**Background**

A car maker welds bodies on lines that it runs and repairs itself. It needs a floor-standing six-axis robot arm to carry spot-welding guns and grippers over three shifts. A robot that fails stops the line, so its own fitters must be able to mend it where it stands.

**Goals**

- Carry 125 kg at the tool flange.
- Reach 2,410 mm from the vertical axis to the wrist centre.
- Serve the full circle round it with no dead sector. It must also swing over its own head to put the wrist centre 1 m behind the vertical axis, without turning round.
- Turn at 90°/s or more on the three main axes, 130°/s on the next two and 190°/s on the last.
- Return to a taught point within ±0.3 mm.
- If the control fails at full speed and load, stop the three main axes mechanically. Only parts meant to be replaced may suffer.
- Let any motor be changed with the rest of the arm assembled, the whole wrist be exchanged on site, and every axis find its zero again there.

**Constraints**

- 2,000 robots a year.
- Mass up to 975 kg without the cabinet, for the plant's 1 t hoists.
- Fixed foot with its connectors within 1.0 × 1.25 m, bolted to concrete.
- Tool face to ISO 9409-1-125.
- The existing cabinet gives one 400 V servo output an axis (13 A for three, 7 A for three), 24 V for brakes and electronics, and one RS-422 data link.
- A tool hose of 42 mm runs to the flange and can tug at its fixings with 300 N. Six 24 V tool signals go with it.
- Dust, oil mist and weld spatter.
- The maker machines bought-in castings and assembles by hand. It has no presses for drawing large sheet.

# The design

**What the load asks of the shoulder**

With the arm stretched out level, 125 kg hangs 2.21 m from the shoulder axis A2: 125 × 9.81 × 2.21 = 2.7 kN m. Link, arm and wrist bring the total to about 6 kN m. The cabinet's 13 A feeds a motor of 22 N m. Through a 171:1 reducer with losses, that gives 3.0 kN m continuously. So the weight has to be carried by something else.

The base bearing is tilted by an estimated 8.7 kN m at rest, and by 13.3 while A2 gains full speed in half a second.

**Layout**

A1 turns the column. A2 lies 410 mm out and 865 up. Link and arm are 1,000 mm each, and the three wrist axes meet in one point. Reach is 410 + 1,000 + √(1,000² + 45²) = 2,411 mm.

| Choice | Option | At the brief's limits | Result |
|---|---|---|---|
| Elbow drive | At the shoulder, through a parallel rod | Saves 69 kg at the elbow, 0.68 kN m on A2, but locks when arm and link line up, which the overhead swing passes | out |
| | On the elbow | Passes through freely | chosen |
| Arm's weight | Motor alone | 6 kN m against 3.0 rated | out |
| | Coil spring | For an even pull, only 20 % up over 269 mm, it needs 1.35 m of preload; with less, the drive holds more at half lean | out |
| | Oil cylinder with gas accumulator | 85 to 102 bar over the same travel | chosen |
| Wrist motors | At the wrist | 39 kg × 9.81 × 1.0 m = 0.38 kN m more on A3 | out |
| | Behind the elbow | About 0.13 kN m of relief | chosen |

**Counterbalance**

The cylinder pulls on a pin 225 mm from A2. Bore 63.5 and rod 40 leave 1,910 mm²; at 102 bar that is 19.5 kN. On a lever of 0.21 m it takes 4.1 kN m of the 6. The drive is left with an estimated 2.5 kN m at most. The 11 kg accumulator would bend its port, so its dome also rests in a rubber-lined cradle, held down by a padded strap.

**Torque, axis by axis**

| Axis | Asked | Rated / peak, N m | Speed |
|---|---|---|---|
| A1 | acceleration only: 3.0 kJ at 100°/s means about 1,970 kg m², so full speed in 0.42 s at peak torque | 3,000 / 8,200 | 100°/s |
| A2 | 2.5 kN m held, about 7.3 with a half-second start | 3,000 / 8,200 | 100°/s |
| A3 | payload 1.5 + wrist 0.5 = 2.0 kN m | 3,000 / 7,750 | 100°/s |
| A4 | 125 kg × 9.81 × 0.21 m = 0.26 kN m with the hand bent, plus the hand | 1,000 / 2,200 | 148°/s |
| A5 | the same | 950 / 2,100 | 150°/s |
| A6 | nothing for a centred load; rated torque holds 125 kg 0.49 m off axis | 600 / 1,400 | 220°/s |

Cycloidal reducers carry the joints on their own bearings; at A5 a ball bearing in the fork's other cheek helps. A1's is rated for 15 kN m of tilt.

**Link and arm**

The link stands beside the arm, 254 mm from its centre plane, so the payload twists it with 125 × 9.81 × 0.254 = 0.31 kN m. A closed box resists that; an open channel would be soft. In iron, the link of about 85 kg would weigh some 225, so the large castings beyond A2 are of aluminium.

**Driving the wrist from behind the elbow**

Three concentric shafts run through the arm. The middle motor drives the innermost directly; the other two drive through toothed belts. The innermost, 17.5 mm thick, spans 755 mm. It would whirl at about 3,700 rpm and runs at 3,000. Bevel gears, and two belts in the fork's far cheek, carry the drive on to A5 and A6. At the motors' peak of 26 N m a belt pulls 650 N; its meshed teeth bear 1,400 at rest and 660 at 3,000 rpm. That is too near at full speed, where the drives must give less or the belts be wider.

**Stopping more than a full turn**

A fixed stop would leave a dead sector. Instead a dog under the column takes a loose ring along by its tooth, until that meets one of two buffers. Behind each buffer an aluminium cup bears the drive's 35 kN, and folds at about 58 kN over 55 mm: 3.2 kJ, for 3.0 expected. A2 and A3 have such cups too. Polyurethane alone would take about 2.0 and 0.9 kJ there at 45 % squeeze, but full speed brings 2.1 and 0.85, and the weight adds 0.4 (2.5 kN m over 10°) and 0.3 (2.0 over 8°). A2's cups are the same as A1's and fold by about 43 mm; A3's are 22 mm shorter and fold by 20 of some 37. With 5 mm for the plug, A2 runs on by 48 mm: forwards the cylinder's stroke has room for 53, and backwards the link stays about 5 mm off the cylinder's guard. Either way that leaves A2's cups 48 mm of their 55, or 2.8 kJ. A5 runs against polyurethane buffers.

**Pieces**

| Pieces | Material | Process, and what it asks |
|---|---|---|
| Base, column | ductile iron | sand cast, milled; walls 13 and 17, 1.5° draft |
| Link arm, arm, fork, swing housing | aluminium A356 | cored sand castings, milled; core holes in link and arm closed by caps |
| Wrist body | aluminium A356 | cast, turned |
| Wrist shafts, pins, tool flange | 42CrMo4 | turned; splines need a run-out |
| Pulleys, cartridges | steel C45 | turned |
| Cylinder: eye, barrel, head, rod | C45, S355, ductile iron, 42CrMo4 | turned; head cast |
| Stop ring, crush cups | ductile iron, 6061-T6 | cast and turned; turned |
| Drum halves, motor guard | steel DC01 | laser-cut, rolled or bent; no press tool |
| Brackets, accumulator guard and cradle | steel S355 | laser-cut, bent |
| Hose rail | aluminium 6063-T6 | sawn and drilled |

Motors, reducers, bevel gears, belts, bearings, seals and the accumulator are bought.

**Cables and hose**

Power and data enter a sealed box at the rear of the base. A board there reads all six resolvers, so one data cable suffices. The harness rolls in a loop between the base's central support and the drum, on a polyamide lining. It rises through the column's plate, follows the link and crosses the arm's back. The tool hose lies on a separate rail.

**Building and mending**

Base, A1 reducer and stop ring come first, then column, A2 reducer, link and counterbalance. The arm is built on a bench with its shafts and belts. The wrist is a second unit: it plugs onto three splines and is held by fifteen M8 screws. While it slides on, each shaft is turned by hand through its motor's bore until the spline enters, so for an exchange on site the three wrist motors come off first.

Each motor sits on four screws. The brakes are in the motors, so arm and hand must be propped before any motor but A1's comes off. At A2 a prop isn't enough: without payload the cylinder can lift the link, with 4.1 kN m against 6 − 2.7 = 3.3. A lock bolt holds it both ways, with the link upright, where the cylinder has no lever. It is an M16 x 60 of class 12.9 that must come with the robot but isn't in the model's parts yet, and is screwed from inside the column's bowl through the wall into the link's dog. The loaded arm's 2.0 kN m press on it with 8.3 kN, 240 mm from A2, and bend it with about 460 MPa of the 1,080 that it bears. If the motor is dead, the link is brought there on a hoist, by short releases of the brake. Two capped windows give access to the motor belts. Every axis has a notch and a gauge for its zero.

**Check against the brief**

The model that follows still has the column of iron, the hose plate on the flange's face and A1's short cups, and lacks A2's lock bolt. It mustn't be released until all four are put right.

| Target | Verdict |
|---|---|
| 125 kg | held within rated torque on every axis, by estimate; to be tested |
| Reach 2,410 mm | met, 2,411 |
| Full circle; 1 m behind | met: ±185°; 1,233 mm with A2 40° back |
| Speeds | met: 100, 148 and 220°/s at the slowest axis of each group |
| ±0.3 mm | to be tested |
| Mechanical stops | not shown: with the drives cut, the cups of A1, A2 and A3 can take 3.2, 2.8 and 2.1 kJ, for 3.0, 2.5 and 1.15 expected. A1's need to be longer, as 0.2 kJ is too little to spare, and the cabinet's cut-off must be confirmed: drives at their peak would add about 1.9, 1.5 and 1.3 kJ, more than any of the cups has to spare. A2's cup tips the column with 58 kN × 0.255 m = 14.8 kN m and the cylinder with 4.1, for 15 rated at A1: its bearing must be proved for such a shock, or A2's cups be softer and longer and its range shorter, as the cylinder and its guard leave no more room; all stops to be tested |
| Motors, wrist, zero on site | met, at A2 with the link on its lock bolt, which is to be tested; a wrist exchange also means taking off its three motors |
| 975 kg | missed: about 1,100 estimated, which is too much for a 1 t hoist; the column must be of aluminium too, its walls to be worked out for stiffness and at least 150 kg less, as the hose plate's clamp ring adds some; to be weighed |
| 1.0 × 1.25 m, on concrete | met, 0.86 × 1.08; the 13.3 kN m of tilt pull on each of eight M24 anchors with up to about 8 kN, A2's stop with 12 or more, and their hold in the plant's floor is to be worked out |
| ISO 9409-1-125 | met on the bare flange; missed with the hose plate on, which covers the pin hole and five of the eleven threads; the plate must move to a clamp ring on the flange's rim, its grip to be worked out |
| Cabinet's supply and data | rated currents met, with motors of 13 and 7 A; peak torque briefly needs up to 2.7 times as much, to be tested, as is the data link with the board |
| Hose and tool signals | clamps and distributor fitted; 300 N tug to be tested |
| Dust, mist, spatter | seals and gaskets fitted; to be tested |
| Three shifts | not shown: the life of reducers, belts and cables must be worked out for the welding cycle |
| 2,000 a year | no sheet needs a drawing press; hours of machining and assembly to be worked out |

**Trade-offs kept**

- If the gas is lost, A2 holds about 6.1 kN m: over its rating, under its peak. The cylinder carries a pressure gauge. A2's brake must hold that load alone, 6,100 ÷ 171 = 36 N m at the motor, which may make the motor longer; whether the cabinet's 1 A a brake can release it is to be checked.
- The piston rod runs bare in the spatter. Its wiper has a brass scraping lip, to be tested.
- A4 and A6 have no mechanical stops. With the tool hose fitted, programs must keep both within a quarter turn. Whether the welding can do with that is still to be asked of the car maker.
- With the arm folded, the air nozzle on the flange can strike the column if A6 turns through its whole range. The arm must unfold first. This hazard stays open until the cabinet enforces that, or the nozzle's arm is shortened.

design.py (build123d, millimetres) builds the pieces and their assembly, and ends with product, the parts list, where each made piece names the folder of its shop programs. Its other words: bodies: what moves as one, the first standing still; joins: how the copies of a body hold; joints: a tree, each at 0 in the pose drawn; stops: copies that meet at the end of a range; loops: pins that close a linkage; couples: gears, screws, belts and cables; followers: pushed along until they touch; cables: drawn only; order: each copy with the way it comes from, and how far; show: about six seconds of the product at work; stands: false if it is held, hung or bolted down; mounted: what a wall, door or bench holds; pushed: stays until it is moved on; yearly: how many are made in a year; spec: the ratings, loads, sizes and flows of such a product; drives: what moves each axis; tools: tool points with their payload; harnesses: wires and cables with their ends, holds and runs, cut to length. Part 1 of 6:

FILE: design.py
"""Six-axis floor robot: 125 kg payload, 2410 mm reach, in-line wrist, oil-and-gas counterbalance.

Each link has its own frame: x forward along the link, y to the motor side, z up.
"""
from collections import namedtuple
from functools import cache
from math import acos, atan2, cos, degrees, hypot, pi, radians, sin, sqrt, tan

from build123d import *


# ---------------------------------------------------------------- axes and pose
A2_X, A2_Z = 410, 865
LINK_LENGTH = 1000
ARM_LENGTH, A4_Z = 1000, 45
FLANGE_X = 210
POSE = dict(A1=-38, A2=-40, A3=50, A4=0, A5=90, A6=0)  # from an upright link arm and a level arm
RANGE = dict(A1=(-185, 185), A2=(-40, 93), A3=(-210, 58), A4=(-350, 350), A5=(-120, 120), A6=(-350, 350))
OVERRUN = 2  # the controller limits every axis; A1, A2 and A3 meet their buffers so far beyond, and A5 half as far
ZEROING = dict(A1=-20, A2=30)  # here, and at 0 on the other axes, each gauge's pin drops into its notch

# ---------------------------------------------------------------- fits
LEAD = 1  # lead-in of spigots and their bores
EDGE = 0.5  # lead-in of shafts and bearing seats
PLAY = 0.05  # comes off a spigot or a running shaft
PRESS = 0.02  # goes on a pressed shaft; comes off a ball bearing's housing, N7, and off a hub that shares a bearing's seat
SEAT = 0.01  # goes on a shaft in a ball bearing, k5
SQUEEZE = 1.4  # a seal's lip is so much tighter than its shaft or bore
POINT = 140  # drill point

X, Y, Z = Vector(1, 0, 0), Vector(0, 1, 0), Vector(0, 0, 1)
Holes = namedtuple("Holes", "place points d depth tapped fine", defaults=[False, 0])  # they run along -z of their place; fine: a fine thread's pitch
CLEARANCE = {3: 3.4, 4: 4.5, 5: 5.5, 6: 6.6, 8: 9, 10: 11, 12: 13.5, 16: 17.5}
PITCH = {3: 0.5, 4: 0.7, 5: 0.8, 6: 1, 8: 1.25, 10: 1.5, 12: 1.75, 16: 2, 20: 2.5}
WASHER = {6: (12, 6.4, 0, 1.6), 10: (20, 10.5, 0, 2), 16: (30, 17, 0, 3)}  # ISO 7089, 300 HV
HEAD = {3: (5.5, 2.5), 4: (7, 3), 5: (8.5, 4), 6: (10, 5), 8: (13, 6), 10: (16, 8), 12: (18, 10), 16: (24, 14)}  # ISO 4762: head, key


def on(origin, z=Z, x=None):
    """A place with its z and x along these ways."""
    return Location(Plane(origin, x_dir=x if x is not None else Y if abs(Vector(z).X) > 0.99 else X, z_dir=z))


def polar(r, angle):
    return r * cos(radians(angle)), r * sin(radians(angle))


def spaced(count, first=0):
    return tuple(first + 360 * k / count for k in range(count))


def mirrored(*angles):
    return (*angles, *(-a for a in angles[::-1]))


def circle(d, angles):
    return tuple(polar(d / 2, a) for a in angles)


def pair(apart):
    return (-apart / 2, 0), (apart / 2, 0)


def grid(dx, dy):
    return tuple((i * dx / 2, j * dy / 2) for i, j in ((1, 1), (-1, 1), (-1, -1), (1, -1)))


def radial(r, angle, z):
    """A place on a drum about z, looking outward."""
    return Rot(0, 0, angle) * on((r, 0, z), X)


def buffer_seat(buffer, r, z, nose, sense):
    """The seat of a buffer that meets, at the angle nose, a dog that turns in this sense; it stands square to the dog when half squeezed."""
    lead = buffer.length / 4
    return Rot(0, 0, nose + sense * degrees(lead / r)) * on((r, sense * (buffer.length - lead), z), Y * -sense)


def buffer_tap(buffer, seat):
    return Holes(seat, CENTRE, buffer.thread, buffer.stud + 3, True)


CENTRE = ((0, 0),)
ALONG_X, ALONG_Y = on((0, 0, 0), X), on((0, 0, 0), Y)

# ---------------------------------------------------------------- bought drives
# Cycloidal reducers: z = 0 is the seat of the case's flange, the output looks along +z
Reducer = namedtuple("Reducer", "name ratio kg flange_d flange_t body_d back nose out_d out_z case_screw case_points out_screw out_points input_d pilot_d")
IN_THREES = tuple(a + b for a in spaced(4) for b in (-20, 0, 20))
MAIN_GEAR = Reducer("cycloidal reducer 4400 N m, 171:1", 171, 66, 370, 30, 328, 50, 70, 290, 90, 12, circle(350, spaced(24, 7.5)), 16, circle(234, IN_THREES), 50, 0)
# Stretched out and laden, the robot tilts A1 with 8.7 kN m at rest, and with 13.3 while A2 gains its full speed in half a second
BASE_GEAR = Reducer("cycloidal reducer 7000 N m, 171:1, bearings for 15 kN m", 171, 102, 395, 30, 353, 75, 70, 315, 90, 12, circle(374, spaced(24, 7.5)), 16, circle(234, IN_THREES), 50, 0)
ELBOW_GEAR = Reducer("cycloidal reducer 3100 N m, 171:1, sealed input", 171, 44, 325, 26, 284, 44, 60, 250, 79, 12, circle(305, spaced(16, 11.25)), 16, circle(190, IN_THREES), 34, 0)
A4_GEAR = Reducer("hollow cycloidal reducer 1200 N m, 121:1, splined input on ball bearings", 121, 14, 221, 22, 184, 40, 24, 166, 40, 8, circle(202, (0, *mirrored(18, 36, 54, 72, 108, 124, 140))), 10, circle(140, spaced(12, 15)), 62, 120)
A5_GEAR = Reducer("cycloidal reducer 1200 N m, 121:1", 121, 14, 221, 22, 184, 24, 56, 166, 58, 8, circle(202, mirrored(32, 64, 96, 128, 160)), 10, circle(143, spaced(16, 11.25)), 28, 110)
A6_GEAR = Reducer("cycloidal reducer 600 N m, 81:1", 81, 8, 176, 18, 142, 30, 28, 124, 34, 8, circle(159, spaced(12, 15)), 10, circle(58, spaced(10, 18)), 28, 100)
PILOT = 6  # depth of a wrist reducer's centring recess
A4_INPUT_RACES = [(A4_GEAR.input_d + 8, A4_GEAR.input_d - 1, z, z + 8) for z in (-34, 18)]  # the rows of balls that carry the A4 reducer's input
DOWEL_D, DOWEL_LENGTH, DOWEL_EDGE = 8, 20, 0.8
DIAMOND_LAND, DIAMOND_ANGLE = 1.8, 60  # the pin that clocks the A4 reducer lets its hole lie 0.11 nearer to the spigot or further from it
A4_DOWEL, A5_DOWEL, NECK_DOWEL = circle(202, [180]), circle(143, [90]), circle(150, [180])
NOTCH, PIN_CLEAR = 1.5, 2  # depth of a zero notch; at rest a gauge's pin stands so far off its track
Holder = namedtuple("Holder", "points reach")  # a gauge's holder: its screws, seen from the gauge, and from the gauge's seat to the track
HOLDER, GAUGE_ARM, HOLDER_T = Holder(((-16, -16), (-16, 16)), 32), Holder(((-30, -9), (-30, 9)), 23), 7.94
A4_GAUGE_TAPS = Holes(on((0, 107, 27), Y, Z), HOLDER.points, 5, 9, True)

# Servomotors: z = 0 is the flange, the shaft looks along +z, the sockets stand on +y
Motor = namedtuple("Motor", "name kg side notch flange_t length cap_side cap_notch cap_end end spigot_d hole points shaft_d shaft_length key_w sockets")
MAIN_MOTOR = Motor("AC servomotor 22 N m, 3000 rpm, 400 V 13 A, with 24 V brake and resolver", 25, 192, 62, 16, 174, 155, 44, 224, 240, 180, 14, circle(215, spaced(4, 45)), 32, 58, 10,
                   (on((0, 116, -155), -X), on((0, 116, -200), -X)))
WRIST_MOTOR = Motor("AC servomotor 11 N m, 3000 rpm, 400 V 7 A, with 24 V brake and resolver", 13, 150, 46, 14, 140, 124, 36, 180, 190, 130, 12, circle(165, spaced(4, 45)), 24, 40, 8,
                    (Pos(-18, 95, -122), Pos(18, 95, -160)))
SPIGOT = 8
SOCKET_MOUTH, PLUG_LENGTH, PLUG_THREAD = 34, 76, 12  # M23 angled socket and plug
CAP_TAPS = Holes(on((0, 0, -MAIN_MOTOR.cap_end), -Z), ((-30, 58), (30, 58)), 6, 11, True)
SHAFT_TAP = Holes(Pos(0, 0, WRIST_MOTOR.shaft_length), CENTRE, 8, 19, True)  # DIN 332 DS

KEY_W, KEY_H, KEY_LENGTH, KEY_SEAT = 5, 3, 14, 1.9  # DIN 6885-3
KEY_WAY = 1.3
Bearing = namedtuple("Bearing", "name bore outside width inner grams")
B6002 = Bearing("ball bearing 6002-2RS", 15, 32, 9, 20.5, 30)
B6005 = Bearing("ball bearing 6005-2RS", 25, 47, 12, 32, 80)
B6202 = Bearing("ball bearing 6202-2RS", 15, 35, 11, 21.4, 45)
B62205 = Bearing("ball bearing 62205-2RS", 25, 52, 18, 34, 150)
B61808 = Bearing("ball bearing 61808-2RS", 40, 52, 7, 44.5, 34)
B61908 = Bearing("ball bearing 61908-2RS", 40, 62, 12, 47, 120)
B61912 = Bearing("ball bearing 61912-2RS", 60, 85, 13, 68, 200)
Clip = namedtuple("Clip", "groove inside t")
CIRCLIPS = {32: Clip(33.7, 27.3, 1.2), 35: Clip(37, 30, 1.5), 47: Clip(49.5, 40.7, 1.75), 62: Clip(65, 54, 2)}  # DIN 472, by the bore
Seal = namedtuple("Seal", "shaft outside width")  # radial shaft seals, DIN 3760
A3_SEAL, TUBE_SEAL, QUILL_SEAL, STUB_SEAL, SLEEVE_SEAL, CROSS_SEAL = Seal(34, 48, 7), Seal(40, 55, 7), Seal(40, 52, 7), Seal(15, 30, 7), Seal(25, 37, 7), Seal(15, 21, 3)
# Solid polyurethane bears 25 MPa at 45 % squeeze; the peak torque of A5 loads its buffers with 8 MPa. A buffer is changed after a crash
Buffer = namedtuple("Buffer", "d length thread stud")
A5_BUFFER = Buffer(50, 25, 8, 12)
BUFFER_PLATE = 3
Mitre = namedtuple("Mitre", "teeth bore hub_d front back")  # front, back: ends of the bore, from the apex
MITRE_MODULE, MITRE_FACE = 2.5, 12
A6_PINION, A6_WHEEL = Mitre(22, 15, 30, 20, 43), Mitre(22, 25, 36, 20, 44)
A5_PINION, A5_WHEEL = Mitre(32, 40, 56, 40, 60), Mitre(32, 15, 44, 40, 60)
Clamp = namedtuple("Clamp", "bore length half width apart")  # DIN 3015 pipe clamps
HOSE_CLAMP, LEAD_CLAMP = Clamp(48.3, 86, 33, 30, 66), Clamp(32, 71, 28, 30, 52)

# ---------------------------------------------------------------- base
FOOT_R, FOOT_H, SKIRT_R, DECK_R, DECK_Z = 430, 30, 412, 396, 105
BASE_WALL = 13
SUPPORT_R, SUPPORT_FOOT_R, A1_SEAT_Z = 208, 220, 490
SUMP_Z, SUMP_FLOOR = 405, 10  # a cast floor shuts the A1 reducer's grease room
PAD_RISE, PAD_H, PAD_R = 5, 38, 42
PAD_SOLE_R = PAD_R - 4
ANCHOR_R, ANCHOR_SPREAD, ANCHOR_SEAT_D, LOCATING_ANGLES = 408, 19, 50, (45, 225)
ANCHOR_ANGLES = tuple(a + b for a in spaced(4, 45) for b in (-ANCHOR_SPREAD, ANCHOR_SPREAD))
WINDOW_W, WINDOW_Z0, WINDOW_Z1 = 180, 34, 84
DRUM_R, DRUM_T, DRUM_Z0, DRUM_Z1, DRUM_ANGLE = 365, 1.9, 111, 496, 179.6
DRUM_SEAT_Z, DRUM_SCREW_Z, DRUM_SCREW_ANGLES = 132, 121, (-80, -30, 30, 80)
DRUM_NOTCH_W, DRUM_NOTCH_H = 90, 155
LINER_T = 8  # the rolling loop of the harness presses outward, and glides on this lining
SHELF_X0, SHELF_X1, SHELF_W, SHELF_Z = -432, -368, 250, 110
LOOP_R, UPPER_LOOP_R = 275, 308  # the harness rolls on these radii inside the drum
BASE_CLAMP = Rot(0, 0, 125) * Pos(LOOP_R, 0, DECK_Z + 15)
ANCHOR_HOLES = Holes(Pos(0, 0, PAD_H - 2), circle(2 * ANCHOR_R, ANCHOR_ANGLES), 26, PAD_H)  # for M24
LOCATING_HOLES = Holes(Pos(0, 0, PAD_H - 2), circle(2 * ANCHOR_R, LOCATING_ANGLES), 20, PAD_H)
A1_CASE_TAPS = Holes(Pos(0, 0, A1_SEAT_Z), BASE_GEAR.case_points, 12, 24, True)
DRUM_TAPS = [Holes(radial(DRUM_R - DRUM_T, a + b, DRUM_SCREW_Z), CENTRE, 6, 12, True) for b in (0, 180) for a in DRUM_SCREW_ANGLES]
SHELF_TAPS = Holes(on((-405, 0, SHELF_Z), Z, Y), (*pair(200), *CENTRE), 8, 12, True)
DECK_DRAINS = Holes(Pos(0, 0, DECK_Z), circle(560, spaced(8, 10)), 8, BASE_WALL)  # they also take the fixture's screws
A1_OIL_TAP = Holes(radial(SUPPORT_R + 8, 0, SUMP_Z + 9), CENTRE, 16, 32, True, 1.5)  # reached with the front drum off
A1_GAUGE_R, A1_GAUGE_ANGLE, A1_GAUGE_Z = 415, 155, 508
NOTCH_POST_TAP = Holes(Pos(*polar(A1_GAUGE_R, A1_GAUGE_ANGLE + ZEROING["A1"]), SHELF_Z), CENTRE, 10, 18, True)
NOTCH_POST_D, NOTCH_POST_STUD, NOTCH_POST_FLATS, NOTCH_POST_H = 25.4, 15, (22, 12), round(A1_GAUGE_Z + HOLDER_T - HOLDER.reach - SHELF_Z)

# A1 turns more than once round, so its stop trails: a dog under the column takes a ring along by its tooth, until that meets one of two buffers.
# Behind each buffer an aluminium cup bears the drive's peak (35 kN), and folds at 58 kN over 55 mm: 3.2 kJ, for 3.0 at full speed and load
TRAIL_RING = (424, BASE_GEAR.flange_d + 0.5, A1_SEAT_Z, A1_SEAT_Z + 44)
TRAIL_LAND = (421, 393, TRAIL_RING[3] + 0.5)  # a milled land under the column keeps the ring down
A1_STOP_RS, A1_DOG_HALF, TOOTH_HALF, TOOTH_ZS = (214, 248), 9, 6, (447, 521)
TRAIL = RANGE["A1"][1] + OVERRUN + A1_DOG_HALF + TOOTH_HALF - 180
A1_BUFFER, CUP_WALL, CUP_FLOOR, CUP_MOUTH, PLUG_NOSE = Buffer(38.1, 92, 8, 15), 3, 5, (34, 10), 8
# Laden and at full speed, with rotors and weight, A2 brings 2.5 kJ and A3 1.15: the same cup folds by 43 mm, and a shorter one by 20
A2_BUFFER, A3_BUFFER = A1_BUFFER, A1_BUFFER._replace(length=70)
A1_BUFFER_TAPS = [buffer_tap(A1_BUFFER, buffer_seat(A1_BUFFER, sum(A1_STOP_RS) / 2, 467, 180 + sense * (TRAIL + TOOTH_HALF), sense)) for sense in (1, -1)]
A1_LUG_ZS, A1_LUG_L = (442, A1_SEAT_Z - 2), 60

# sealed connector box with the resolver board; it stands between two anchor bolts, 39 from each
BOX_X0, BOX_X1, BOX_W, BOX_TOP, BOX_WALL, BOX_CORNER, BOX_LID_T, INLET_Z = -622, -368, 280, 272, 10, 12, 3.04, 220
GASKET_T, GASKET_GAP = 1, 0.85  # flat gaskets, as cut and as squeezed
FLOOR_Z, BOX_STOCK = SHELF_Z + BOX_WALL, 1.5
BOX_L, BOX_RIM = BOX_X1 - BOX_X0, Pos((BOX_X0 + BOX_X1) / 2, 0, BOX_TOP)
BOX_LID_TAPS = Holes(BOX_RIM, (*grid(BOX_L - BOX_WALL, 150), *grid(140, BOX_W - BOX_WALL)), 4, 10, True)
ENTRY_W, ENTRY_T, ENTRY_HOLE = 76, 19, 50
ENTRY_TAPS = Holes(on((BOX_X1, 0, INLET_Z), X), grid(60, 60), 4, 7.4, True)
BOARD_L, BOARD_W, BOARD_T, SPACER_H, SPACER_STUD = 200, 130, 1.6, 10, 5
BOARD = on((-512, 0, FLOOR_Z + SPACER_H), Z, -Y)
BOARD_POINTS = (*grid(BOARD_L - 10, BOARD_W - 10), (0, BOARD_W / 2 - 5), (0, 5 - BOARD_W / 2))
RESOLVER_SOCKETS, DATA_SOCKET = tuple((x, 52) for x in (-75, -48, -21, 21, 48, 75)), (-90, -12)
BOARD_TAPS = Holes(BOARD * Pos(0, 0, -SPACER_H), BOARD_POINTS, 3, 6, True)
POWER_INLET, DATA_INLET, USER_INLET = (on((BOX_X0, y, INLET_Z), -X) for y in (0, 104, -104))
POWER_CUTOUT, DATA_CUTOUT, CUTOUT_DEPTH = (112, 36), 22, BOX_WALL + 3
POWER_TAPS = Holes(POWER_INLET, grid(130, 32), 4, 7.5, True)  # heavy-duty bulkhead housing, size 24 B
DATA_TAPS = [Holes(place, grid(28, 28), 3, 7.5, True) for place in (DATA_INLET, USER_INLET)]
EARTH_HOLE = Holes(on((BOX_X0 + 29, -108, SHELF_Z), -Z), CENTRE, CLEARANCE[6], BOX_WALL)

# ---------------------------------------------------------------- column
PLATE_R, PLATE_Z0, PLATE_Z1, PLATE_FLAT_R, PLATE_CROWN_Z = 450, 500, 520, 375, 556
HUB_R, A1_MOTOR_Z, A1_SEAT_R = 220, 622, 133
A1_FACE_Z = A1_SEAT_Z + BASE_GEAR.out_z
REGISTER = 7  # a main reducer's output is centred this deep
COLUMN_WALL, NICHE_WALL = 17, 10
BOWL_R, BOWL_RIM_R, A2_SEAT_Y, A2_MOTOR_Y = 288, 268, -95, 120
RIM_Y, RIM_LEAN, BOWL_END_Y = 162, 8.5, 280  # the rim's plane leans out toward the rear and toward the plate
RIB_T, RIB_ANGLES = 14, (-90, -45, 0, 45, 90, 135, 180, 202.5, 225, 247.5)
BOSS_R, BOSS_TOP_R, BOSS_ANGLES = 285, 27, (-37, 53, 143)
A2_SEAT_R, A2_MOTOR_LAND, PIVOT_SEAT_R = 196, 3, 42
STOP_R, DOG_ANGLES, STOP_LUG_Y, A2_LUG_W, A2_LUG_L = 255, (-27, 6), -172, 72, 55  # a dog on the link arm runs between two buffers on cast lugs
A2_NOSES = ((90 - RANGE["A2"][0] + DOG_ANGLES[1] + OVERRUN, 1), (90 - RANGE["A2"][1] + DOG_ANGLES[0] - OVERRUN, -1))
TUB = ((200, 150), (140, 203, 20), (-30, 212, 400), (-215, 190, 190), (-312, 60, 30), (-312, -154, 50), (85, -154, 80), (200, -50))
TUB_LOW_Z, TUB_LOW_X = 712, -40
PIVOT_X, PIVOT_Z, POST_R, POST_Y0, POST_Y1, PIVOT_FACE_Y = -355, 797, 54, -150, 85, -205
SLOT_R, SLOT_W, SLOT_ANGLES = 300, 66, (222, 250)  # the harness rises here
LEAD_HOLE = (-270, -5, 44, 120)  # for the A1 and A2 leads: x, y, width, length
A2_GAUGE_PAD, A2_GAUGE_PAD_PLAN = Pos(A2_X, 107, A2_Z + BOWL_RIM_R + 9), (-36, 36, -11, 11, 5)
STUB_W, STUB_T, STUB_Z = 106, 17, PLATE_Z1 + 1  # what is left of two lugs that the casting lies on while it is milled
BOWL_HOLE = on((146, 160, 700), X)
A2_AXIS = on((A2_X, 0, A2_Z), Y)
A2_SEAT = on((A2_X, A2_SEAT_Y, A2_Z), -Y)
A1_MOTOR, A2_MOTOR = on((0, 0, A1_MOTOR_Z), -Z), on((A2_X, A2_MOTOR_Y, A2_Z), -Y, Z)
UNDER_CLAMP = Rot(0, 0, 125) * on((UPPER_LOOP_R, 0, PLATE_Z0), -Z)
PLATE_CLAMP = on((30, -352, PLATE_Z1 + 18), Z, Y)
A1_OUT_HOLES = Holes(Pos(0, 0, A1_MOTOR_Z), BASE_GEAR.out_points, CLEARANCE[16], A1_MOTOR_Z - A1_FACE_Z)
A1_MOTOR_TAPS = Holes(on((0, 0, A1_FACE_Z), -Z), MAIN_MOTOR.points, 12, A1_MOTOR_Z - A1_FACE_Z, True)
A2_MOTOR_TAPS = Holes(on((A2_X, A2_MOTOR_Y, A2_Z), Y), MAIN_MOTOR.points, 12, 22, True)
A2_CASE_TAPS = Holes(A2_SEAT, MAIN_GEAR.case_points, 12, 24, True)
A2_BUFFER_TAPS = [buffer_tap(A2_BUFFER, A2_SEAT * buffer_seat(A2_BUFFER, STOP_R, 42, *nose)) for nose in A2_NOSES]
A2_GAUGE_R = 327
A2_GAUGE_TAPS = Holes(A2_SEAT * Rot(0, 0, BOSS_ANGLES[1]) * Pos(A2_GAUGE_R, 0), GAUGE_ARM.points, 5, 10, True)
LOCK_R, LOCK_ANGLE = 240, 78  # with the link arm upright, a screw M16x60 from inside the bowl enters its dog here, and locks A2 while its motor is off
A2_LOCK_TAP = Holes(A2_SEAT * Pos(*polar(LOCK_R, LOCK_ANGLE), 18), CENTRE, 16, 40, True)
PIVOT_D, PIVOT_DEPTH = 40, 70
PIVOT_SEAT = on((PIVOT_X, PIVOT_FACE_Y, PIVOT_Z), -Y)
PIVOT_SCREW_HOLE = Holes(on((PIVOT_X, POST_Y1, PIVOT_Z), Y), CENTRE, CLEARANCE[12], 26)
PIVOT_FLOOR_HOLE = Holes(PIVOT_SEAT, CENTRE, CLEARANCE[12], 90)
LIFT_BOSS = on((-70, 226, 610), Y)
TUB_BOSS = on((100, 210, 815), Y)
COLUMN_LIFT_TAPS = [Holes(LIFT_BOSS, CENTRE, 16, 20, True), Holes(on((-345, POST_Y1, 655), Y, Z), pair(110), 12, 14, True)]
A2_OIL_TAPS = [Holes(on((A2_X, A2_MOTOR_Y - 26, A2_Z), Y) * radial(146, angle, 0), CENTRE, 16, 58, True, 1.5) for angle in spaced(2, 22.5)]
A1_VENT_R, A1_VENT_ANGLE, A1_VENT_WAY = 127, 148, (12.7, 3)  # a groove over the reducer leads to the vent
A1_VENT_TAP = Holes(Pos(*polar(A1_VENT_R, A1_VENT_ANGLE), A1_MOTOR_Z), CENTRE, 10, A1_MOTOR_Z - A1_FACE_Z, True, 1)
TOP_TAPS = [Holes(place, CENTRE, 8, 10, True) for place in (A2_GAUGE_PAD, Pos(PIVOT_X - 4, POST_Y1 - 14, PIVOT_Z + POST_R))]
# drains in plate and bowl, which also take the fixture's screws, and the pilots of the post's threads, drilled through
PLATE_DRAINS = Holes(on((0, 0, PLATE_Z0), -Z), ((-270, 115), (-190, -130), (-130, 175), (110, 190), (110, -245), (250, 160), (200, -300), (320, -200), (-330, -230), (110, -400)), 8, 62)
BOWL_DRAINS = Holes(A2_SEAT, circle(480, (-79, -22, 22, 67, 112, 148)), 8, 21)
POST_PILOTS = Holes(on((-345, POST_Y0, 655), -Y, Z), pair(110), 8, 31), COLUMN_LIFT_TAPS[1]._replace(d=8, depth=27, tapped=False)
A1_GAUGE_TAPS = Holes(Rot(0, 0, A1_GAUGE_ANGLE) * on((A1_GAUGE_R, 0, A1_GAUGE_Z), Z, -X), HOLDER.points, 5, A1_GAUGE_Z - PLATE_Z0, True)
A1_PIN_HOLE = Holes(A1_GAUGE_TAPS.place, CENTRE, 5, A1_GAUGE_TAPS.depth)
A1_GAUGE_POCKET = (-26, 20, -26, 26, 7)

# ---------------------------------------------------------------- link arm
LINK_Y1, LINK_Y0, LINK_WALL = -178, -330, 13
LINK_MID = (LINK_Y0 + LINK_Y1) / 2
LINK_ROOT_W, LINK_TIP_W, LINK_BEVEL = 354, 254, 22
LOWER_HUB_R, UPPER_HUB_R, HUB_FLOOR, HUB_WALL = 182, 150, 35, 22
LINK_FACE_Y = LINK_Y1 - REGISTER
CRANK_R, CRANK_ANGLE, CLEVIS_R, CLEVIS_W, CLEVIS_GAP, ROD_PIN_D = 225, 95, 40, 102, 42, 35
CRANK = polar(CRANK_R, CRANK_ANGLE)
ROD_WAY_R, ROD_WAY_ANGLE = 168, 126  # a flat on the hub clears the piston rod while the forward buffer is squeezed
DOG_Y, A2_DOG_RS, A3_DOG_RS, A3_DOG_HALF = A2_SEAT_Y - GAUGE_ARM.reach, (222, 305), (187, 243), 14  # the dogs meet the buffers, and carry the zero notches
DOG_TOPS = [on((x, DOG_Y, 0), Y) for x in (0, LINK_LENGTH)]
DOGS, DOG_WALL = ((*A2_DOG_RS, -DOG_ANGLES[1], -DOG_ANGLES[0]), (*A3_DOG_RS, 180 - A3_DOG_HALF, 180 + A3_DOG_HALF)), 16
LINK_NOTCHES = [(DOG_TOPS[0] * Rot(0, 0, 90 - ZEROING["A2"] - BOSS_ANGLES[1]), A2_DOG_RS[0] - 2, A2_GAUGE_R + 14), (DOG_TOPS[1] * Rot(0, 0, 180), A3_DOG_RS[0] - 2, A3_DOG_RS[1] + 2)]
LINK_LOCK_HOLE = Holes(DOG_TOPS[0] * Rot(0, 0, 90 - LOCK_ANGLE) * Pos(LOCK_R, 0), CENTRE, CLEARANCE[16], 19)
CORE_HOLE_D, CORE_HOLE_XS = 88, (300, 740)
LINK_CLAMPS = [on((x, LINK_Y0 - 6, 0), -Y, Z) for x in (440, 600)]  # for the harness and for a tool's supply
LINK_BOSSES = on((0, LINK_Y1 + 5, 0), Y), ((434, 106), (434, -106), (598, 100), (598, -100))
LINK_BOSS_TAPS = Holes(*LINK_BOSSES, 8, 10, True)
A2_OUT_HOLES = Holes(on((0, LINK_FACE_Y - HUB_FLOOR, 0), -Y), MAIN_GEAR.out_points, CLEARANCE[16], HUB_FLOOR)
A3_OUT_HOLES = Holes(on((LINK_LENGTH, LINK_FACE_Y - HUB_FLOOR, 0), -Y), ELBOW_GEAR.out_points, CLEARANCE[16], HUB_FLOOR)
RELIEF_D, RELIEF = 130, 6  # room for the grease before each reducer
GREASE_TAPS = Holes(A2_OUT_HOLES.place * Pos(0, 0, -14), tuple((x, z) for x in (0, LINK_LENGTH) for z in (-40, 40)), 10, HUB_FLOOR - 14 - RELIEF, True, 1)
ROD_PIN_SEAT = on((CRANK[0], LINK_MID - CLEVIS_W / 2, CRANK[1]), -Y)

# ---------------------------------------------------------------- counterbalance
# It is charged to 85 bar with the link arm upright. At full lean the piston has drawn 269 and driven 0.5 l into the accumulator:
# 102 bar on 19 cm2 then take 4.1 of the 6 kN m that weight and payload ask of A2. In no pose, laden or not, does the drive hold more than 2.5.
# Its stroke outlasts the travel of the forward buffer.
BARREL_D, BARREL_BORE, BARREL_X0, BARREL_X1, BARREL_THREAD, BARREL_PITCH, BARREL_SEAT = 82.55, 63.5, 45, 402, 80, 2, 26
EYE_D, EYE_W, EYE_R, EYE_BORE, EYE_BUSH_L = 94, 44, 40, 48, 40
HEAD_X0, HEAD_X1, HEAD_R, HEAD_TOP_R = BARREL_X1 - BARREL_SEAT, 468, 50, 32
ROD_D, PISTON_L, ROD_LENGTH, ROD_THREAD, ROD_THREAD_L, ROD_END_L = 40, 36, 388, 30, 36, 70
VESSEL_D, VESSEL_Z, VESSEL_LENGTH, VESSEL_NECK = 164, 136, 270, 69
VESSEL_DOME_R, VESSEL_CAP = 64, 6
HEAD_TOP = VESSEL_Z + HEAD_TOP_R
HEAD_BEVEL, HEAD_BEVEL_ANGLE = 17, 30  # it clears the link arm while the rear buffer is squeezed
OIL_X, OIL_D = BARREL_X1 + 14, 12.7  # the oil way from the barrel to the accumulator leaves 7.5 of iron behind the copper ring
VESSEL_TAP = Holes(on((HEAD_X0, 0, VESSEL_Z), -X), CENTRE, 20, 22, True, 1.5)
FILL_TAP = Holes(Pos(OIL_X, 0, HEAD_TOP), CENTRE, 16, 16, True, 1.5)
GAUGE_PORT = Holes(on((HEAD_X1, 0, 85), X), CENTRE, 10, 14, True, 1)
BURST_PORT = GAUGE_PORT._replace(place=on((HEAD_X1, 0, VESSEL_Z), X))
# The accumulator's dome lies in a lined cradle on the eye, and the guard presses it in with a rubber pad. Cradle and guard stand on two screws;
# while these are tightened, the cradle is pushed along its slots against the dome with 220 N, so that the port isn't bent.
EYE_TOP, EYE_TOP_END, EYE_RUN_OUT_D = 44, 38, 19.05  # a milled flat for the cradle
CRADLE_TAPS = Holes(on((2, 0, EYE_TOP), Z, Y), pair(18), 6, 9, True)
CRADLE_T, CRADLE_W, CRADLE_ANGLE, CRADLE_RISE, CRADLE_X0 = 4.76, 90, 45, 46, -14
CRADLE_SLIDE, CRADLE_SLOT_W = 3, 9  # it slides so far each way, and finds the dome's middle by itself
LINING_BACK, LINING_SIDE, LINING_DEPTH, LINING_WRAP, LINING_SQUEEZE = 2, 1.5, 8, 50, 0.3
DOME_X, DOME_RING_R = HEAD_X0 - VESSEL_NECK - VESSEL_LENGTH + VESSEL_CAP + VESSEL_DOME_R, VESSEL_D / 2 - VESSEL_DOME_R
CRADLE_SEAT = Pos(DOME_X + DOME_RING_R / tan(radians(CRADLE_ANGLE)), 0, VESSEL_Z) * Rot(0, -CRADLE_ANGLE, 0)  # the cradle stands square to the dome
CRADLE_R = round(VESSEL_DOME_R + DOME_RING_R / sin(radians(CRADLE_ANGLE)) + LINING_BACK - LINING_SQUEEZE, 1)
CRADLE_BEND = Vector(CRADLE_SEAT.position.X - (VESSEL_Z - EYE_TOP) / tan(radians(CRADLE_ANGLE)) + CRADLE_T / 2 / sin(radians(CRADLE_ANGLE)), EYE_TOP)
CRADLE_LINE = ((CRADLE_X0, EYE_TOP), *((p.X, p.Y) for p in (CRADLE_BEND, CRADLE_BEND + polar(CRADLE_RISE, CRADLE_ANGLE))))
GUARD_T, GUARD_W, GUARD_X0, GUARD_Z0, GUARD_Z1 = 3.04, 64, 26, EYE_TOP + CRADLE_T, 228
GUARD_TAPS = Holes(on((OIL_X - 25, 0, HEAD_TOP), Z, Y), pair(32), 6, 12, True)
GUARD_LINE = ((CRADLE_X0, GUARD_Z0), (GUARD_X0, GUARD_Z0), (GUARD_X0, 198), (62, GUARD_Z1), (300, GUARD_Z1), (356, HEAD_TOP), (OIL_X + 20, HEAD_TOP))
GUARD_PAD_X, GUARD_PAD_D, GUARD_PAD_TIP_D, GUARD_PAD_H = 172, 30, 25.2, 12  # over the accumulator's centre of gravity, drawn unsqueezed

# ---------------------------------------------------------------- arm
ARM_HALF, ARM_WALL, ARM_REAR_X, ARM_FRONT_X = 105, 13, -262, 474
ARM_ROWS = ((-250, 78, -190, 240, 36), (-135, ARM_HALF, -185, 233, 44), (452, ARM_HALF, -66, 154, 66))  # x, half width, bottom, top, arch
NECK_R, NECK_X, NECK_BORE = 116, 446, 120
A3_SEAT_Y, A3_BOSS_R, A3_MOTOR_Y, A3_RECESS_R, A3_MOTOR_TURN = -106, 170, 95, 126, 10
CASE_ROWS = ((-262, -180, 56), (-240, -142, 68), (-200, -120, 80), (285, -124, 80), (352, -156, 66))  # belt case: z, front, half width
BULKHEAD_X, BULKHEAD_T, BELT_ROOM_W, REAR_WALL = -143, 20, 96, 22
MOTOR_PITCH = 175  # for belts AT10-600
MOTOR_SHIFT = 1  # a cam slides the A4 or A5 motor on its screws until each strand, plucked through the window, pulls 330 N
CAM_D, CAM_H, CAM_FLATS, CAM_FLATS_H, CAM_THROW = 19.05, 14, 13, 6, 1.5
BELT_WINDOWS, WINDOW_DEPTH = [on((x, -104, A4_Z + z), -Y) for x, z in ((-188, 140), (-195, -150))], 57
MOTOR_ZS = (A4_Z + MOTOR_PITCH, A4_Z - MOTOR_PITCH, A4_Z)  # A4, A5, A6
TOP_PAD_X, TOP_PAD_Z, LUG_X, LUG_Z = 305, 222, -212, CASE_ROWS[-1][0]
A4_AXIS = on((0, 0, A4_Z), X)
A3_SEAT = on((0, A3_SEAT_Y, 0), -Y)
A3_MOTOR = on((0, A3_MOTOR_Y, 0), -Y) * Rot(0, 0, A3_MOTOR_TURN)
WRIST_MOTORS = [on((ARM_REAR_X, 0, z), X, -Z) for z in MOTOR_ZS]
ARM_CAP = on((370, ARM_HALF, 41), Y)
ARM_CLAMP = Pos(-20, 0, 232) * Rot(0, 0, 48)
A3_CASE_TAPS = Holes(A3_SEAT, ELBOW_GEAR.case_points, 12, 28, True)
A3_MOTOR_TAPS = Holes(A3_MOTOR * Rot(180, 0, 0), MAIN_MOTOR.points, 12, 22, True)
WRIST_MOTOR_TAPS = Holes(on((ARM_REAR_X, 0, 0), -X, Z), tuple((z + u, v) for z in MOTOR_ZS for u, v in WRIST_MOTOR.points), 10, 22, True)
NECK_TAPS = Holes(A4_AXIS * Pos(0, 0, ARM_FRONT_X), circle(150, spaced(12, 15)), 10, 22, True)
RAIL_BLOCK_TAPS = [Holes(on((x, 0, z), Z, Y), pair(44), 8, 18, True) for x, z in ((TOP_PAD_X, TOP_PAD_Z), (LUG_X, LUG_Z))]
# holes for the fixture's screws and the paint line's hooks; on both sides the drill starts on a cast flat
SLING_FLAT_D, SLING_FLATS = 13, ((-246, 68, 335), (-250, 58, -251), (TOP_PAD_X + 18, 56, TOP_PAD_Z - 14), (TOP_PAD_X - 18, 56, TOP_PAD_Z - 14))
SLING_HOLES = [Holes(on((x, side * y, z), Y * side), CENTRE, 8, y + 1) for side in (1, -1) for x, y, z in SLING_FLATS]
A3_STOP_R, A3_STOP_ANGLE, A3_LUG_W = sum(A3_DOG_RS) / 2, 90 + sum(RANGE["A3"]) / 2, 58  # one cast lug carries both A3 buffers
A3_NOSES = ((RANGE["A3"][1] - 90 + A3_DOG_HALF + OVERRUN, 1), (RANGE["A3"][0] + 270 - A3_DOG_HALF - OVERRUN, -1))
A3_BUFFER_TAPS = [buffer_tap(A3_BUFFER, A3_SEAT * buffer_seat(A3_BUFFER, A3_STOP_R, 38, *nose)) for nose in A3_NOSES]
A3_GAUGE_TAPS = Holes(on((0, DOG_Y + GAUGE_ARM.reach, -222), -Y, -Z), GAUGE_ARM.points, 5, 10, True)
CAM_TAPS = Holes(on((ARM_REAR_X, 0, A4_Z), -X, Z), tuple((side * (MOTOR_PITCH - (WRIST_MOTOR.side + CAM_D) / 2), CAM_THROW - 30) for side in (1, -1)), 6, 13, True)
NECK_DOWEL_HOLE = Holes(NECK_TAPS.place, NECK_DOWEL, DOWEL_D, 13)
KEY_HOLE = Holes(on((-230, -90, A4_Z + 15), -Y), CENTRE, 16, 43, True, 1.5)  # for the clamp screw of the A6 motor's coupling
ELBOW_BRACKET_TAPS = Holes(on((372, -ARM_HALF - 8, 60), -Y, Z), pair(44), 8, 14, True)
ELBOW_BRACKET_T, ELBOW_BRACKET_W = 4.76, 90
ELBOW_KNEE = Pos(340, -320, 60) * Rot(0, 0, 45)
ELBOW_BRACKET_LINE = ((395, -ARM_HALF - 8), (ELBOW_KNEE.position.X, -ARM_HALF - 8), *(tuple((ELBOW_KNEE * Pos(x, 0)).position)[:2] for x in (0, -65)))
ELBOW_CLAMP = ELBOW_KNEE * on((-45, -ELBOW_BRACKET_T, 0), -Y, Z)

# ---------------------------------------------------------------- wrist
BODY_D, BODY_BORE, BODY_WEB, A4_SEAT_X = 226, 176, 18, 615
A4_SEAT = A4_AXIS * Pos(0, 0, A4_SEAT_X)
BODY_LENGTH = A4_SEAT_X - ARM_FRONT_X
BODY_HOLES = Holes(Pos(0, 0, BODY_WEB), NECK_TAPS.points, CLEARANCE[10], BODY_WEB)
A4_CASE_TAPS = Holes(Pos(0, 0, BODY_LENGTH), A4_GEAR.case_points, 8, 16, True)
A4_DOWEL_HOLE = Holes(Pos(0, 0, BODY_LENGTH), A4_DOWEL, DOWEL_D, 13)
BODY_DOWEL_HOLE = Holes(BODY_HOLES.place, NECK_DOWEL, DOWEL_D + 0.1, BODY_WEB)
PLUG_SEAT_D, PLUG_SEAT = 26, 1.5  # spot face, DIN 3852
A4_OIL_TAP = Holes(radial(BODY_D / 2 - PLUG_SEAT, 180, 60), CENTRE, 16, 25, True, 1.5)

FORK_REAR_X = A4_SEAT_X + A4_GEAR.out_z - ARM_LENGTH
FORK_ROWS = ((-332, -90, 90, 90, 86, 86), (-285, -90, 88, 90, 84, 84), (-245, -94, 96, 91, 72, 66), (-205, -96, 122, 93, 56, 26),
             (-150, -84, 138, 94, 44, 16), (-85, -66, 149, 94, 40, 12), (0, -60, 149, 94, 40, 12))  # x, far side, near side, half height, corner radii
FORK_NECK_R, FORK_BORE = 93, 114
CHEEK_R, CHEEK_Y0, CHEEK_Y1, RING_D, RING_Y = 95, 120, 153, 170, 141
FAR_Y, CROTCH_X, BELT_FLOOR_Y, BELT_RIM_Y, BELT_CASE_R, BELT_ROOM_R = -80, -188, -96, -140, 69, 54
CROSS_X = -275  # for belts AT10-800
CAP_Y, CAP_BORE, CAP_SEAT_D, CAP_T, CAP_SKIRT = 93, 72, 85, 3, 10
COVER_H, COVER_WALL, COVER_SCREW_R = 27, 6, 61.5
CARTRIDGE_D, CARTRIDGE_FLANGE_D, CARTRIDGE_FLANGE_T = 62, 103, 6
CARTRIDGE_POINTS, CARTRIDGE_RING_Y = circle(94, spaced(6)), 88
CROSS_AXES = [on((x, 0, 0), -Y) for x in (CROSS_X, 0)]
A4_OUT_TAPS = Holes(on((FORK_REAR_X, 0, 0), -X), A4_GEAR.out_points, 10, 23, True)
A5_OUT_HOLES = Holes(on((0, RING_Y, 0), Y), A5_GEAR.out_points, CLEARANCE[10], RING_Y - CHEEK_Y0)
A5_DOWEL_HOLE = A5_OUT_HOLES._replace(points=A5_DOWEL, d=DOWEL_D)
CARTRIDGE_TAPS = Holes(on((0, BELT_FLOOR_Y, 0), -Y), tuple((x + u, v) for x in (CROSS_X, 0) for u, v in CARTRIDGE_POINTS), 5, 10, True)
COVER_POINTS = (*circle(2 * COVER_SCREW_R, (-30, 30)), *((CROSS_X + u, v) for u, v in circle(2 * COVER_SCREW_R, (150, 210))),
                *((CROSS_X * k / 3, s * COVER_SCREW_R) for k in range(4) for s in (1, -1)))
COVER_TAPS = Holes(on((0, BELT_RIM_Y, 0), -Y), COVER_POINTS, 5, 12, True)
COVER_HOLES = Holes(Pos(0, 0, 15), COVER_POINTS, CLEARANCE[5], 15)
COVER_SINK_D = 9.525  # the heads lie in pockets that open to the edge
COVER_SINKS = [Pos(x, y, COVER_HOLES.depth) * Rot(0, 0, degrees(atan2(y, x - min(0, max(CROSS_X, x))))) for x, y in COVER_POINTS]
A5_GAUGE_TAPS = Holes(on((0, 112, -107), -Z, -Y), GAUGE_ARM.points, 5, 10, True)
FORK_OIL_TAP = Holes(on((-262, 0, -96), -Z), CENTRE, 16, 26, True, 1.5)
A5_CAP_TAPS = Holes(Pos(0, 0, CHEEK_Y1), circle(92, spaced(2, 90)), 6, 12, True)  # for the puller

A5_SEAT_Y = CHEEK_Y0 - A5_GEAR.out_z
SWING_R, SWING_FAR_R, SWING_FAR_Y, SWING_WAIST_Y, SWING_FLAT_X = 110, 68, -76, 18, 100
HAND_R, HAND_X0, HAND_X1, HAND_BORE, A6_SEAT_X, LABEL_RISE = 97, 70, 186, 178, 146, 2
PINION_BEARING_XS = (A6_PINION.back, 83)
A5_BUFFER_TAPS = [buffer_tap(A5_BUFFER, Rot(0, side * (RANGE["A5"][1] + OVERRUN / 2), 0) * on((131, 0, -side * (HAND_R + LABEL_RISE * (side < 0) + A5_BUFFER.length)), Z * side)) for side in (1, -1)]
A5_SEAT, A6_SEAT = on((0, A5_SEAT_Y, 0), Y), on((A6_SEAT_X, 0, 0), X)
A5_CASE_TAPS = Holes(A5_SEAT, A5_GEAR.case_points, 8, 16, True)
A6_CASE_TAPS = Holes(A6_SEAT, A6_GEAR.case_points, 8, 20, True)
A6_GAUGE_TAPS = Holes(on((175.5, HAND_R + 7, 0), Y), HOLDER.points, 5, 10, True)
A6_PIN_HOLE = Holes(A6_GAUGE_TAPS.place, CENTRE, 4.5, 16)
SWING_OIL_TAP = Holes(on((0, SWING_WAIST_Y, SWING_R + 1), Z), CENTRE, 16, 34, True, 1.5)
RIM_D, RIM_T = 201, 9
FLANGE_D, FLANGE_T, RECESS_D, RECESS_DEPTH, LID_T = 160, 30, 80, 8, 3  # ISO 9409-1-125-11-M10
TOOL_TAPS = Holes(Pos(0, 0, FLANGE_T), circle(125, spaced(12)[1:]), 10, 16, True)
TOOL_PIN_HOLE = Holes(Pos(0, 0, FLANGE_T), circle(125, [0]), 10, 12)
SKIRT_L, SKIRT_BORE = 7, 146  # the flange's skirt carries the A6 notch behind the seal
A6_NOTCH = radial(FLANGE_D / 2, 0, A6_GAUGE_TAPS.place.position.X + FLANGE_T - FLANGE_X)
RIM_HOLE_ANGLE = 15
RIM_HOLE = Holes(radial(FLANGE_D / 2, RIM_HOLE_ANGLE, FLANGE_T - 7), CENTRE, 5, 8)
FLANGE_HOLES = Holes(Pos(0, 0, 8), A6_GEAR.out_points, CLEARANCE[10], 8 + PILOT)
LID_D = 77
LID_HOLES = Holes(Pos(0, 0, LID_T), pair(62), 4, LID_T, True)  # for the puller

# Wrist drive train. The motors' peak of 26 N m pulls 650 N, their rated 11 N m 280 N. The twelve teeth in mesh of a 16 AT10 bear 1400 N at rest
# and 660 N at 3000 rpm, and at 330 N a strand the slack side stays taut
PULLEY_TEETH, PULLEY_D = 25, 77.75
GROOVE_FLOOR, GROOVE_DEPTH, GROOVE_FLANK, GROOVE_ROOT_R, GROOVE_TIP_R = 5.3, 2.5, 25, 2.4, 0.8  # AT10, ISO 17396: the belt's tooth is 5 by 2.5, at 50 degrees
PULLEY_L, PULLEY_BOSS, PULLEY_STEP_D, PULLEY_STEP = 26, 5, 66, 1.5
PULLEY_RIM_D, PULLEY_BEAD = 84, 0.5  # the step's edge is rolled over the rim
PULLEY_SEAT, PULLEY_NOSE = 16, 4
Pulley = namedtuple("Pulley", "bore hub bearing")  # a pulley on a tube has a longer hub, and holds the bearing of the shaft inside that tube
PULLEY_40, PULLEY_25, PULLEY_15 = Pulley(40, 4, B6005), Pulley(25, 3, B6202), Pulley(15, 0, None)
PULLER_TAPS = Holes(Pos(0, 0, PULLEY_L), circle(54, spaced(2, 90)), 5, 10, True)
BELT_W, BELT_T, BELT_Z = 16, 2, (PULLEY_BOSS + PULLEY_L) / 2
TUBE_BEARING_X = BULKHEAD_X + PULLEY_40.hub
A5_PULLEY_X = BULKHEAD_X - PULLEY_L - PULLEY_25.hub
INNER_PULLEY_Y = CARTRIDGE_FLANGE_T - BELT_FLOOR_Y + PULLEY_25.hub
OUTER_PULLEY_Y = INNER_PULLEY_Y + PULLEY_L
IDLER_LIFT, IDLER_THROW = 9, 3  # a roller on an eccentric lifts one strand of each wrist belt, and so takes up 0.3 to 1.0 of its length
IDLER_L, IDLER_FOOT_D, IDLER_FOOT, IDLER_FLATS, IDLER_FLATS_L, IDLER_SEAT_D = PULLEY_L, 31, PULLEY_L - B62205.width, 27, 6.5, 34
IDLER = on((CROSS_X / 2, IDLER_FOOT + B62205.width / 2 - INNER_PULLEY_Y - BELT_Z, (PULLEY_D - B62205.outside) / 2 + IDLER_LIFT), -Y)
IDLER_TAP = Holes(IDLER, ((IDLER_THROW, 0),), 5, 15, True)
IDLER_HOLE = Holes(Pos(0, 0, IDLER_L), IDLER_TAP.points, CLEARANCE[5], IDLER_L)
BEVEL_X = ARM_LENGTH + CROSS_X

# The wrist plugs onto the arm's three shafts by greased involute splines, which enter one after another.
# Between its bearing and its spline the A6 shaft spans 755: it would whirl at 3700 rpm, and runs at 3000
Spline = namedtuple("Spline", "teeth length relief")  # the hob runs out in the relief
A4_SPLINE, A5_SPLINE, A6_SPLINE = Spline(47, 20, 10), Spline(33, 17, 10), Spline(16, 14, 12)
SPLINE_MODULE, SPLINE_PLAY, SPLINE_LEAD = 0.8, 0.06, 1.5
A4_INPUT_X, A4_TUBE_END = 494, 534
QUILL_X = A4_TUBE_END + 2
MUFF_X, MUFF_D, MUFF_WEB = QUILL_X + A5_SPLINE.length + 2, 22, 2
QUILL_BORE, QUILL_SEAL_X, STUB_SEAL_X = 29, 556, 606
STUB_BEARING_XS = (614, BEVEL_X - A6_PINION.back - B6002.width)


def tube_end(hub, inward):
    """Where a tube ends in the pulley whose hub begins here, and where its key lies."""
    return hub + inward * PULLEY_SEAT, hub + inward * (KEY_LENGTH + 1) / 2


A4_REAR, A5_REAR, SLEEVE_END = tube_end(TUBE_BEARING_X, -1), tube_end(A5_PULLEY_X + PULLEY_25.hub, -1), tube_end(INNER_PULLEY_Y - PULLEY_25.hub, 1)
Shaft = namedtuple("Shaft", "d bore ends seat_d shoulders keys splines sockets", defaults=[(None, None)] * 2)  # sockets: diameter and depth of the bore at each end
A4_TUBE = Shaft(44.45, 31.75, (A4_REAR[0], A4_TUBE_END), 40, (TUBE_BEARING_X + B61908.width, ARM_FRONT_X - PILOT), A4_REAR[1:], (None, A4_SPLINE))
A5_TUBE = Shaft(28.575, 19.05, (A5_REAR[0], QUILL_X + A5_SPLINE.length), 25, (BULKHEAD_X - PULLEY_L + B6005.width, QUILL_X - A5_SPLINE.relief), A5_REAR[1:], (None, A5_SPLINE))
A6_SHAFT = Shaft(17.462, 0, (ARM_REAR_X + 42, MUFF_X + A6_SPLINE.length), 15, (A5_PULLEY_X - PULLEY_L + B6202.width, MUFF_X - A6_SPLINE.relief), (), (None, A6_SPLINE))
QUILL = Shaft(44.45, 0, (QUILL_X, BEVEL_X - A5_PINION.front), 40, (572, BEVEL_X - A5_PINION.back - B61908.width), (BEVEL_X - 52,))
STUB_SHAFT = Shaft(19.05, 0, (A6_SHAFT.ends[1] + MUFF_WEB, BEVEL_X - A6_PINION.front), 15, (STUB_BEARING_XS[0] + B6002.width, STUB_BEARING_XS[1]), (BEVEL_X - 29,), (A6_SPLINE, None))
SLEEVE = Shaft(25, 17, (A6_WHEEL.front, SLEEVE_END[0]), 25, None, (33, SLEEVE_END[1]), sockets=(CROSS_SEAL[1:], None))
CROSS_SHAFT = Shaft(15, 0, (-A5_WHEEL.back - B6202.width, OUTER_PULLEY_Y + PULLEY_L), 15, None, (-50, OUTER_PULLEY_Y + 13))

CROSS_CLIP = (18.7, 14.3, OUTER_PULLEY_Y - B6202.width - 1, OUTER_PULLEY_Y - B6202.width)  # DIN 471 for a shaft of 15
DRAW_TAP = Holes(Pos(0, 0, CROSS_SHAFT.ends[1]), CENTRE, 6, 12, True)  # a screw in it draws bearing and pulley on
PINION_SHAFT = Shaft(19.05, 0, (A6_PINION.front, 145), 15, (PINION_BEARING_XS[0] + B6202.width, PINION_BEARING_XS[1]), (29, 132))

# ---------------------------------------------------------------- tool hose and its brackets
RAIL_W, RAIL_H, RAIL_WALL, RAIL_X0, RAIL_X1, RAIL_SLOPE = 76.2, 38.1, 3.2, -715, 135, 17
BLOCK_L, BLOCK_W, FRONT_BLOCK_H, BLOCK_SEAT = 50.8, 76.2, 26, 9
REAR_BLOCK_H = TOP_PAD_Z + FRONT_BLOCK_H + (TOP_PAD_X - LUG_X) * tan(radians(RAIL_SLOPE)) - LUG_Z
RAIL = Pos(TOP_PAD_X, 0, TOP_PAD_Z + FRONT_BLOCK_H) * Rot(0, RAIL_SLOPE, 0)
BLOCK_POINTS = pair(24)
RAIL_HOLES = Holes(Pos(0, 0, RAIL_WALL), tuple((x + u, v) for x in (0, (LUG_X - TOP_PAD_X) / cos(radians(RAIL_SLOPE))) for u, v in BLOCK_POINTS), CLEARANCE[6], RAIL_WALL)
RAIL_HEAD_HOLES = RAIL_HOLES._replace(place=Pos(0, 0, RAIL_H), d=12)
RAIL_CLAMP = on((-440, 0, RAIL_H), Z, Y)
JUNCTION = Pos(-640, 0, RAIL_H)
RIVET_NUT_D, RIVET_NUT_L = 9, 12
JUNCTION_TAPS = Holes(JUNCTION, pair(110), 6, RIVET_NUT_L, True)
TOOL_T, TOOL_REACH, TOOL_TURN, TOOL_ARM_W = 4.76, 166, 36, 90
TOOL_PLATE_LINE = ((0, 0), (TOOL_REACH, 0), (TOOL_REACH, 46))
TOOL_PLATE = on((FLANGE_X, 0, 0), X) * Rot(0, 0, TOOL_TURN)
TOOL_PLATE_HOLES = Holes(Pos(0, 0, TOOL_T), circle(125, spaced(6, 30 - TOOL_TURN)), CLEARANCE[10], TOOL_T)
TOOL_CLAMP = on((TOOL_REACH, 0, 30), X)
VALVE_ARM = Rot(0, 0, -TOOL_TURN) * on((100, 0, TOOL_T), Z, -Y)
VALVE_ARM_T, VALVE_ARM_W = 4.76, 56
VALVE_ARM_LINE = ((6, 0), (44, 0), (44, 40), (-46, 160))
VALVE_ARM_TAPS = Holes(VALVE_ARM, ((17, -15), (17, 15)), 4, TOOL_T, True)
VALVE, VALVE_NOSE = on((-28, 0, 136), (4, 0, 3), Y), 20
PLUG_GUARD_T, PLUG_GUARD_W = 3.04, 124
PLUG_GUARD_LINE = ((44, A1_MOTOR_Z + MAIN_MOTOR.cap_end), (138, A1_MOTOR_Z + MAIN_MOTOR.cap_end), (138, 715))
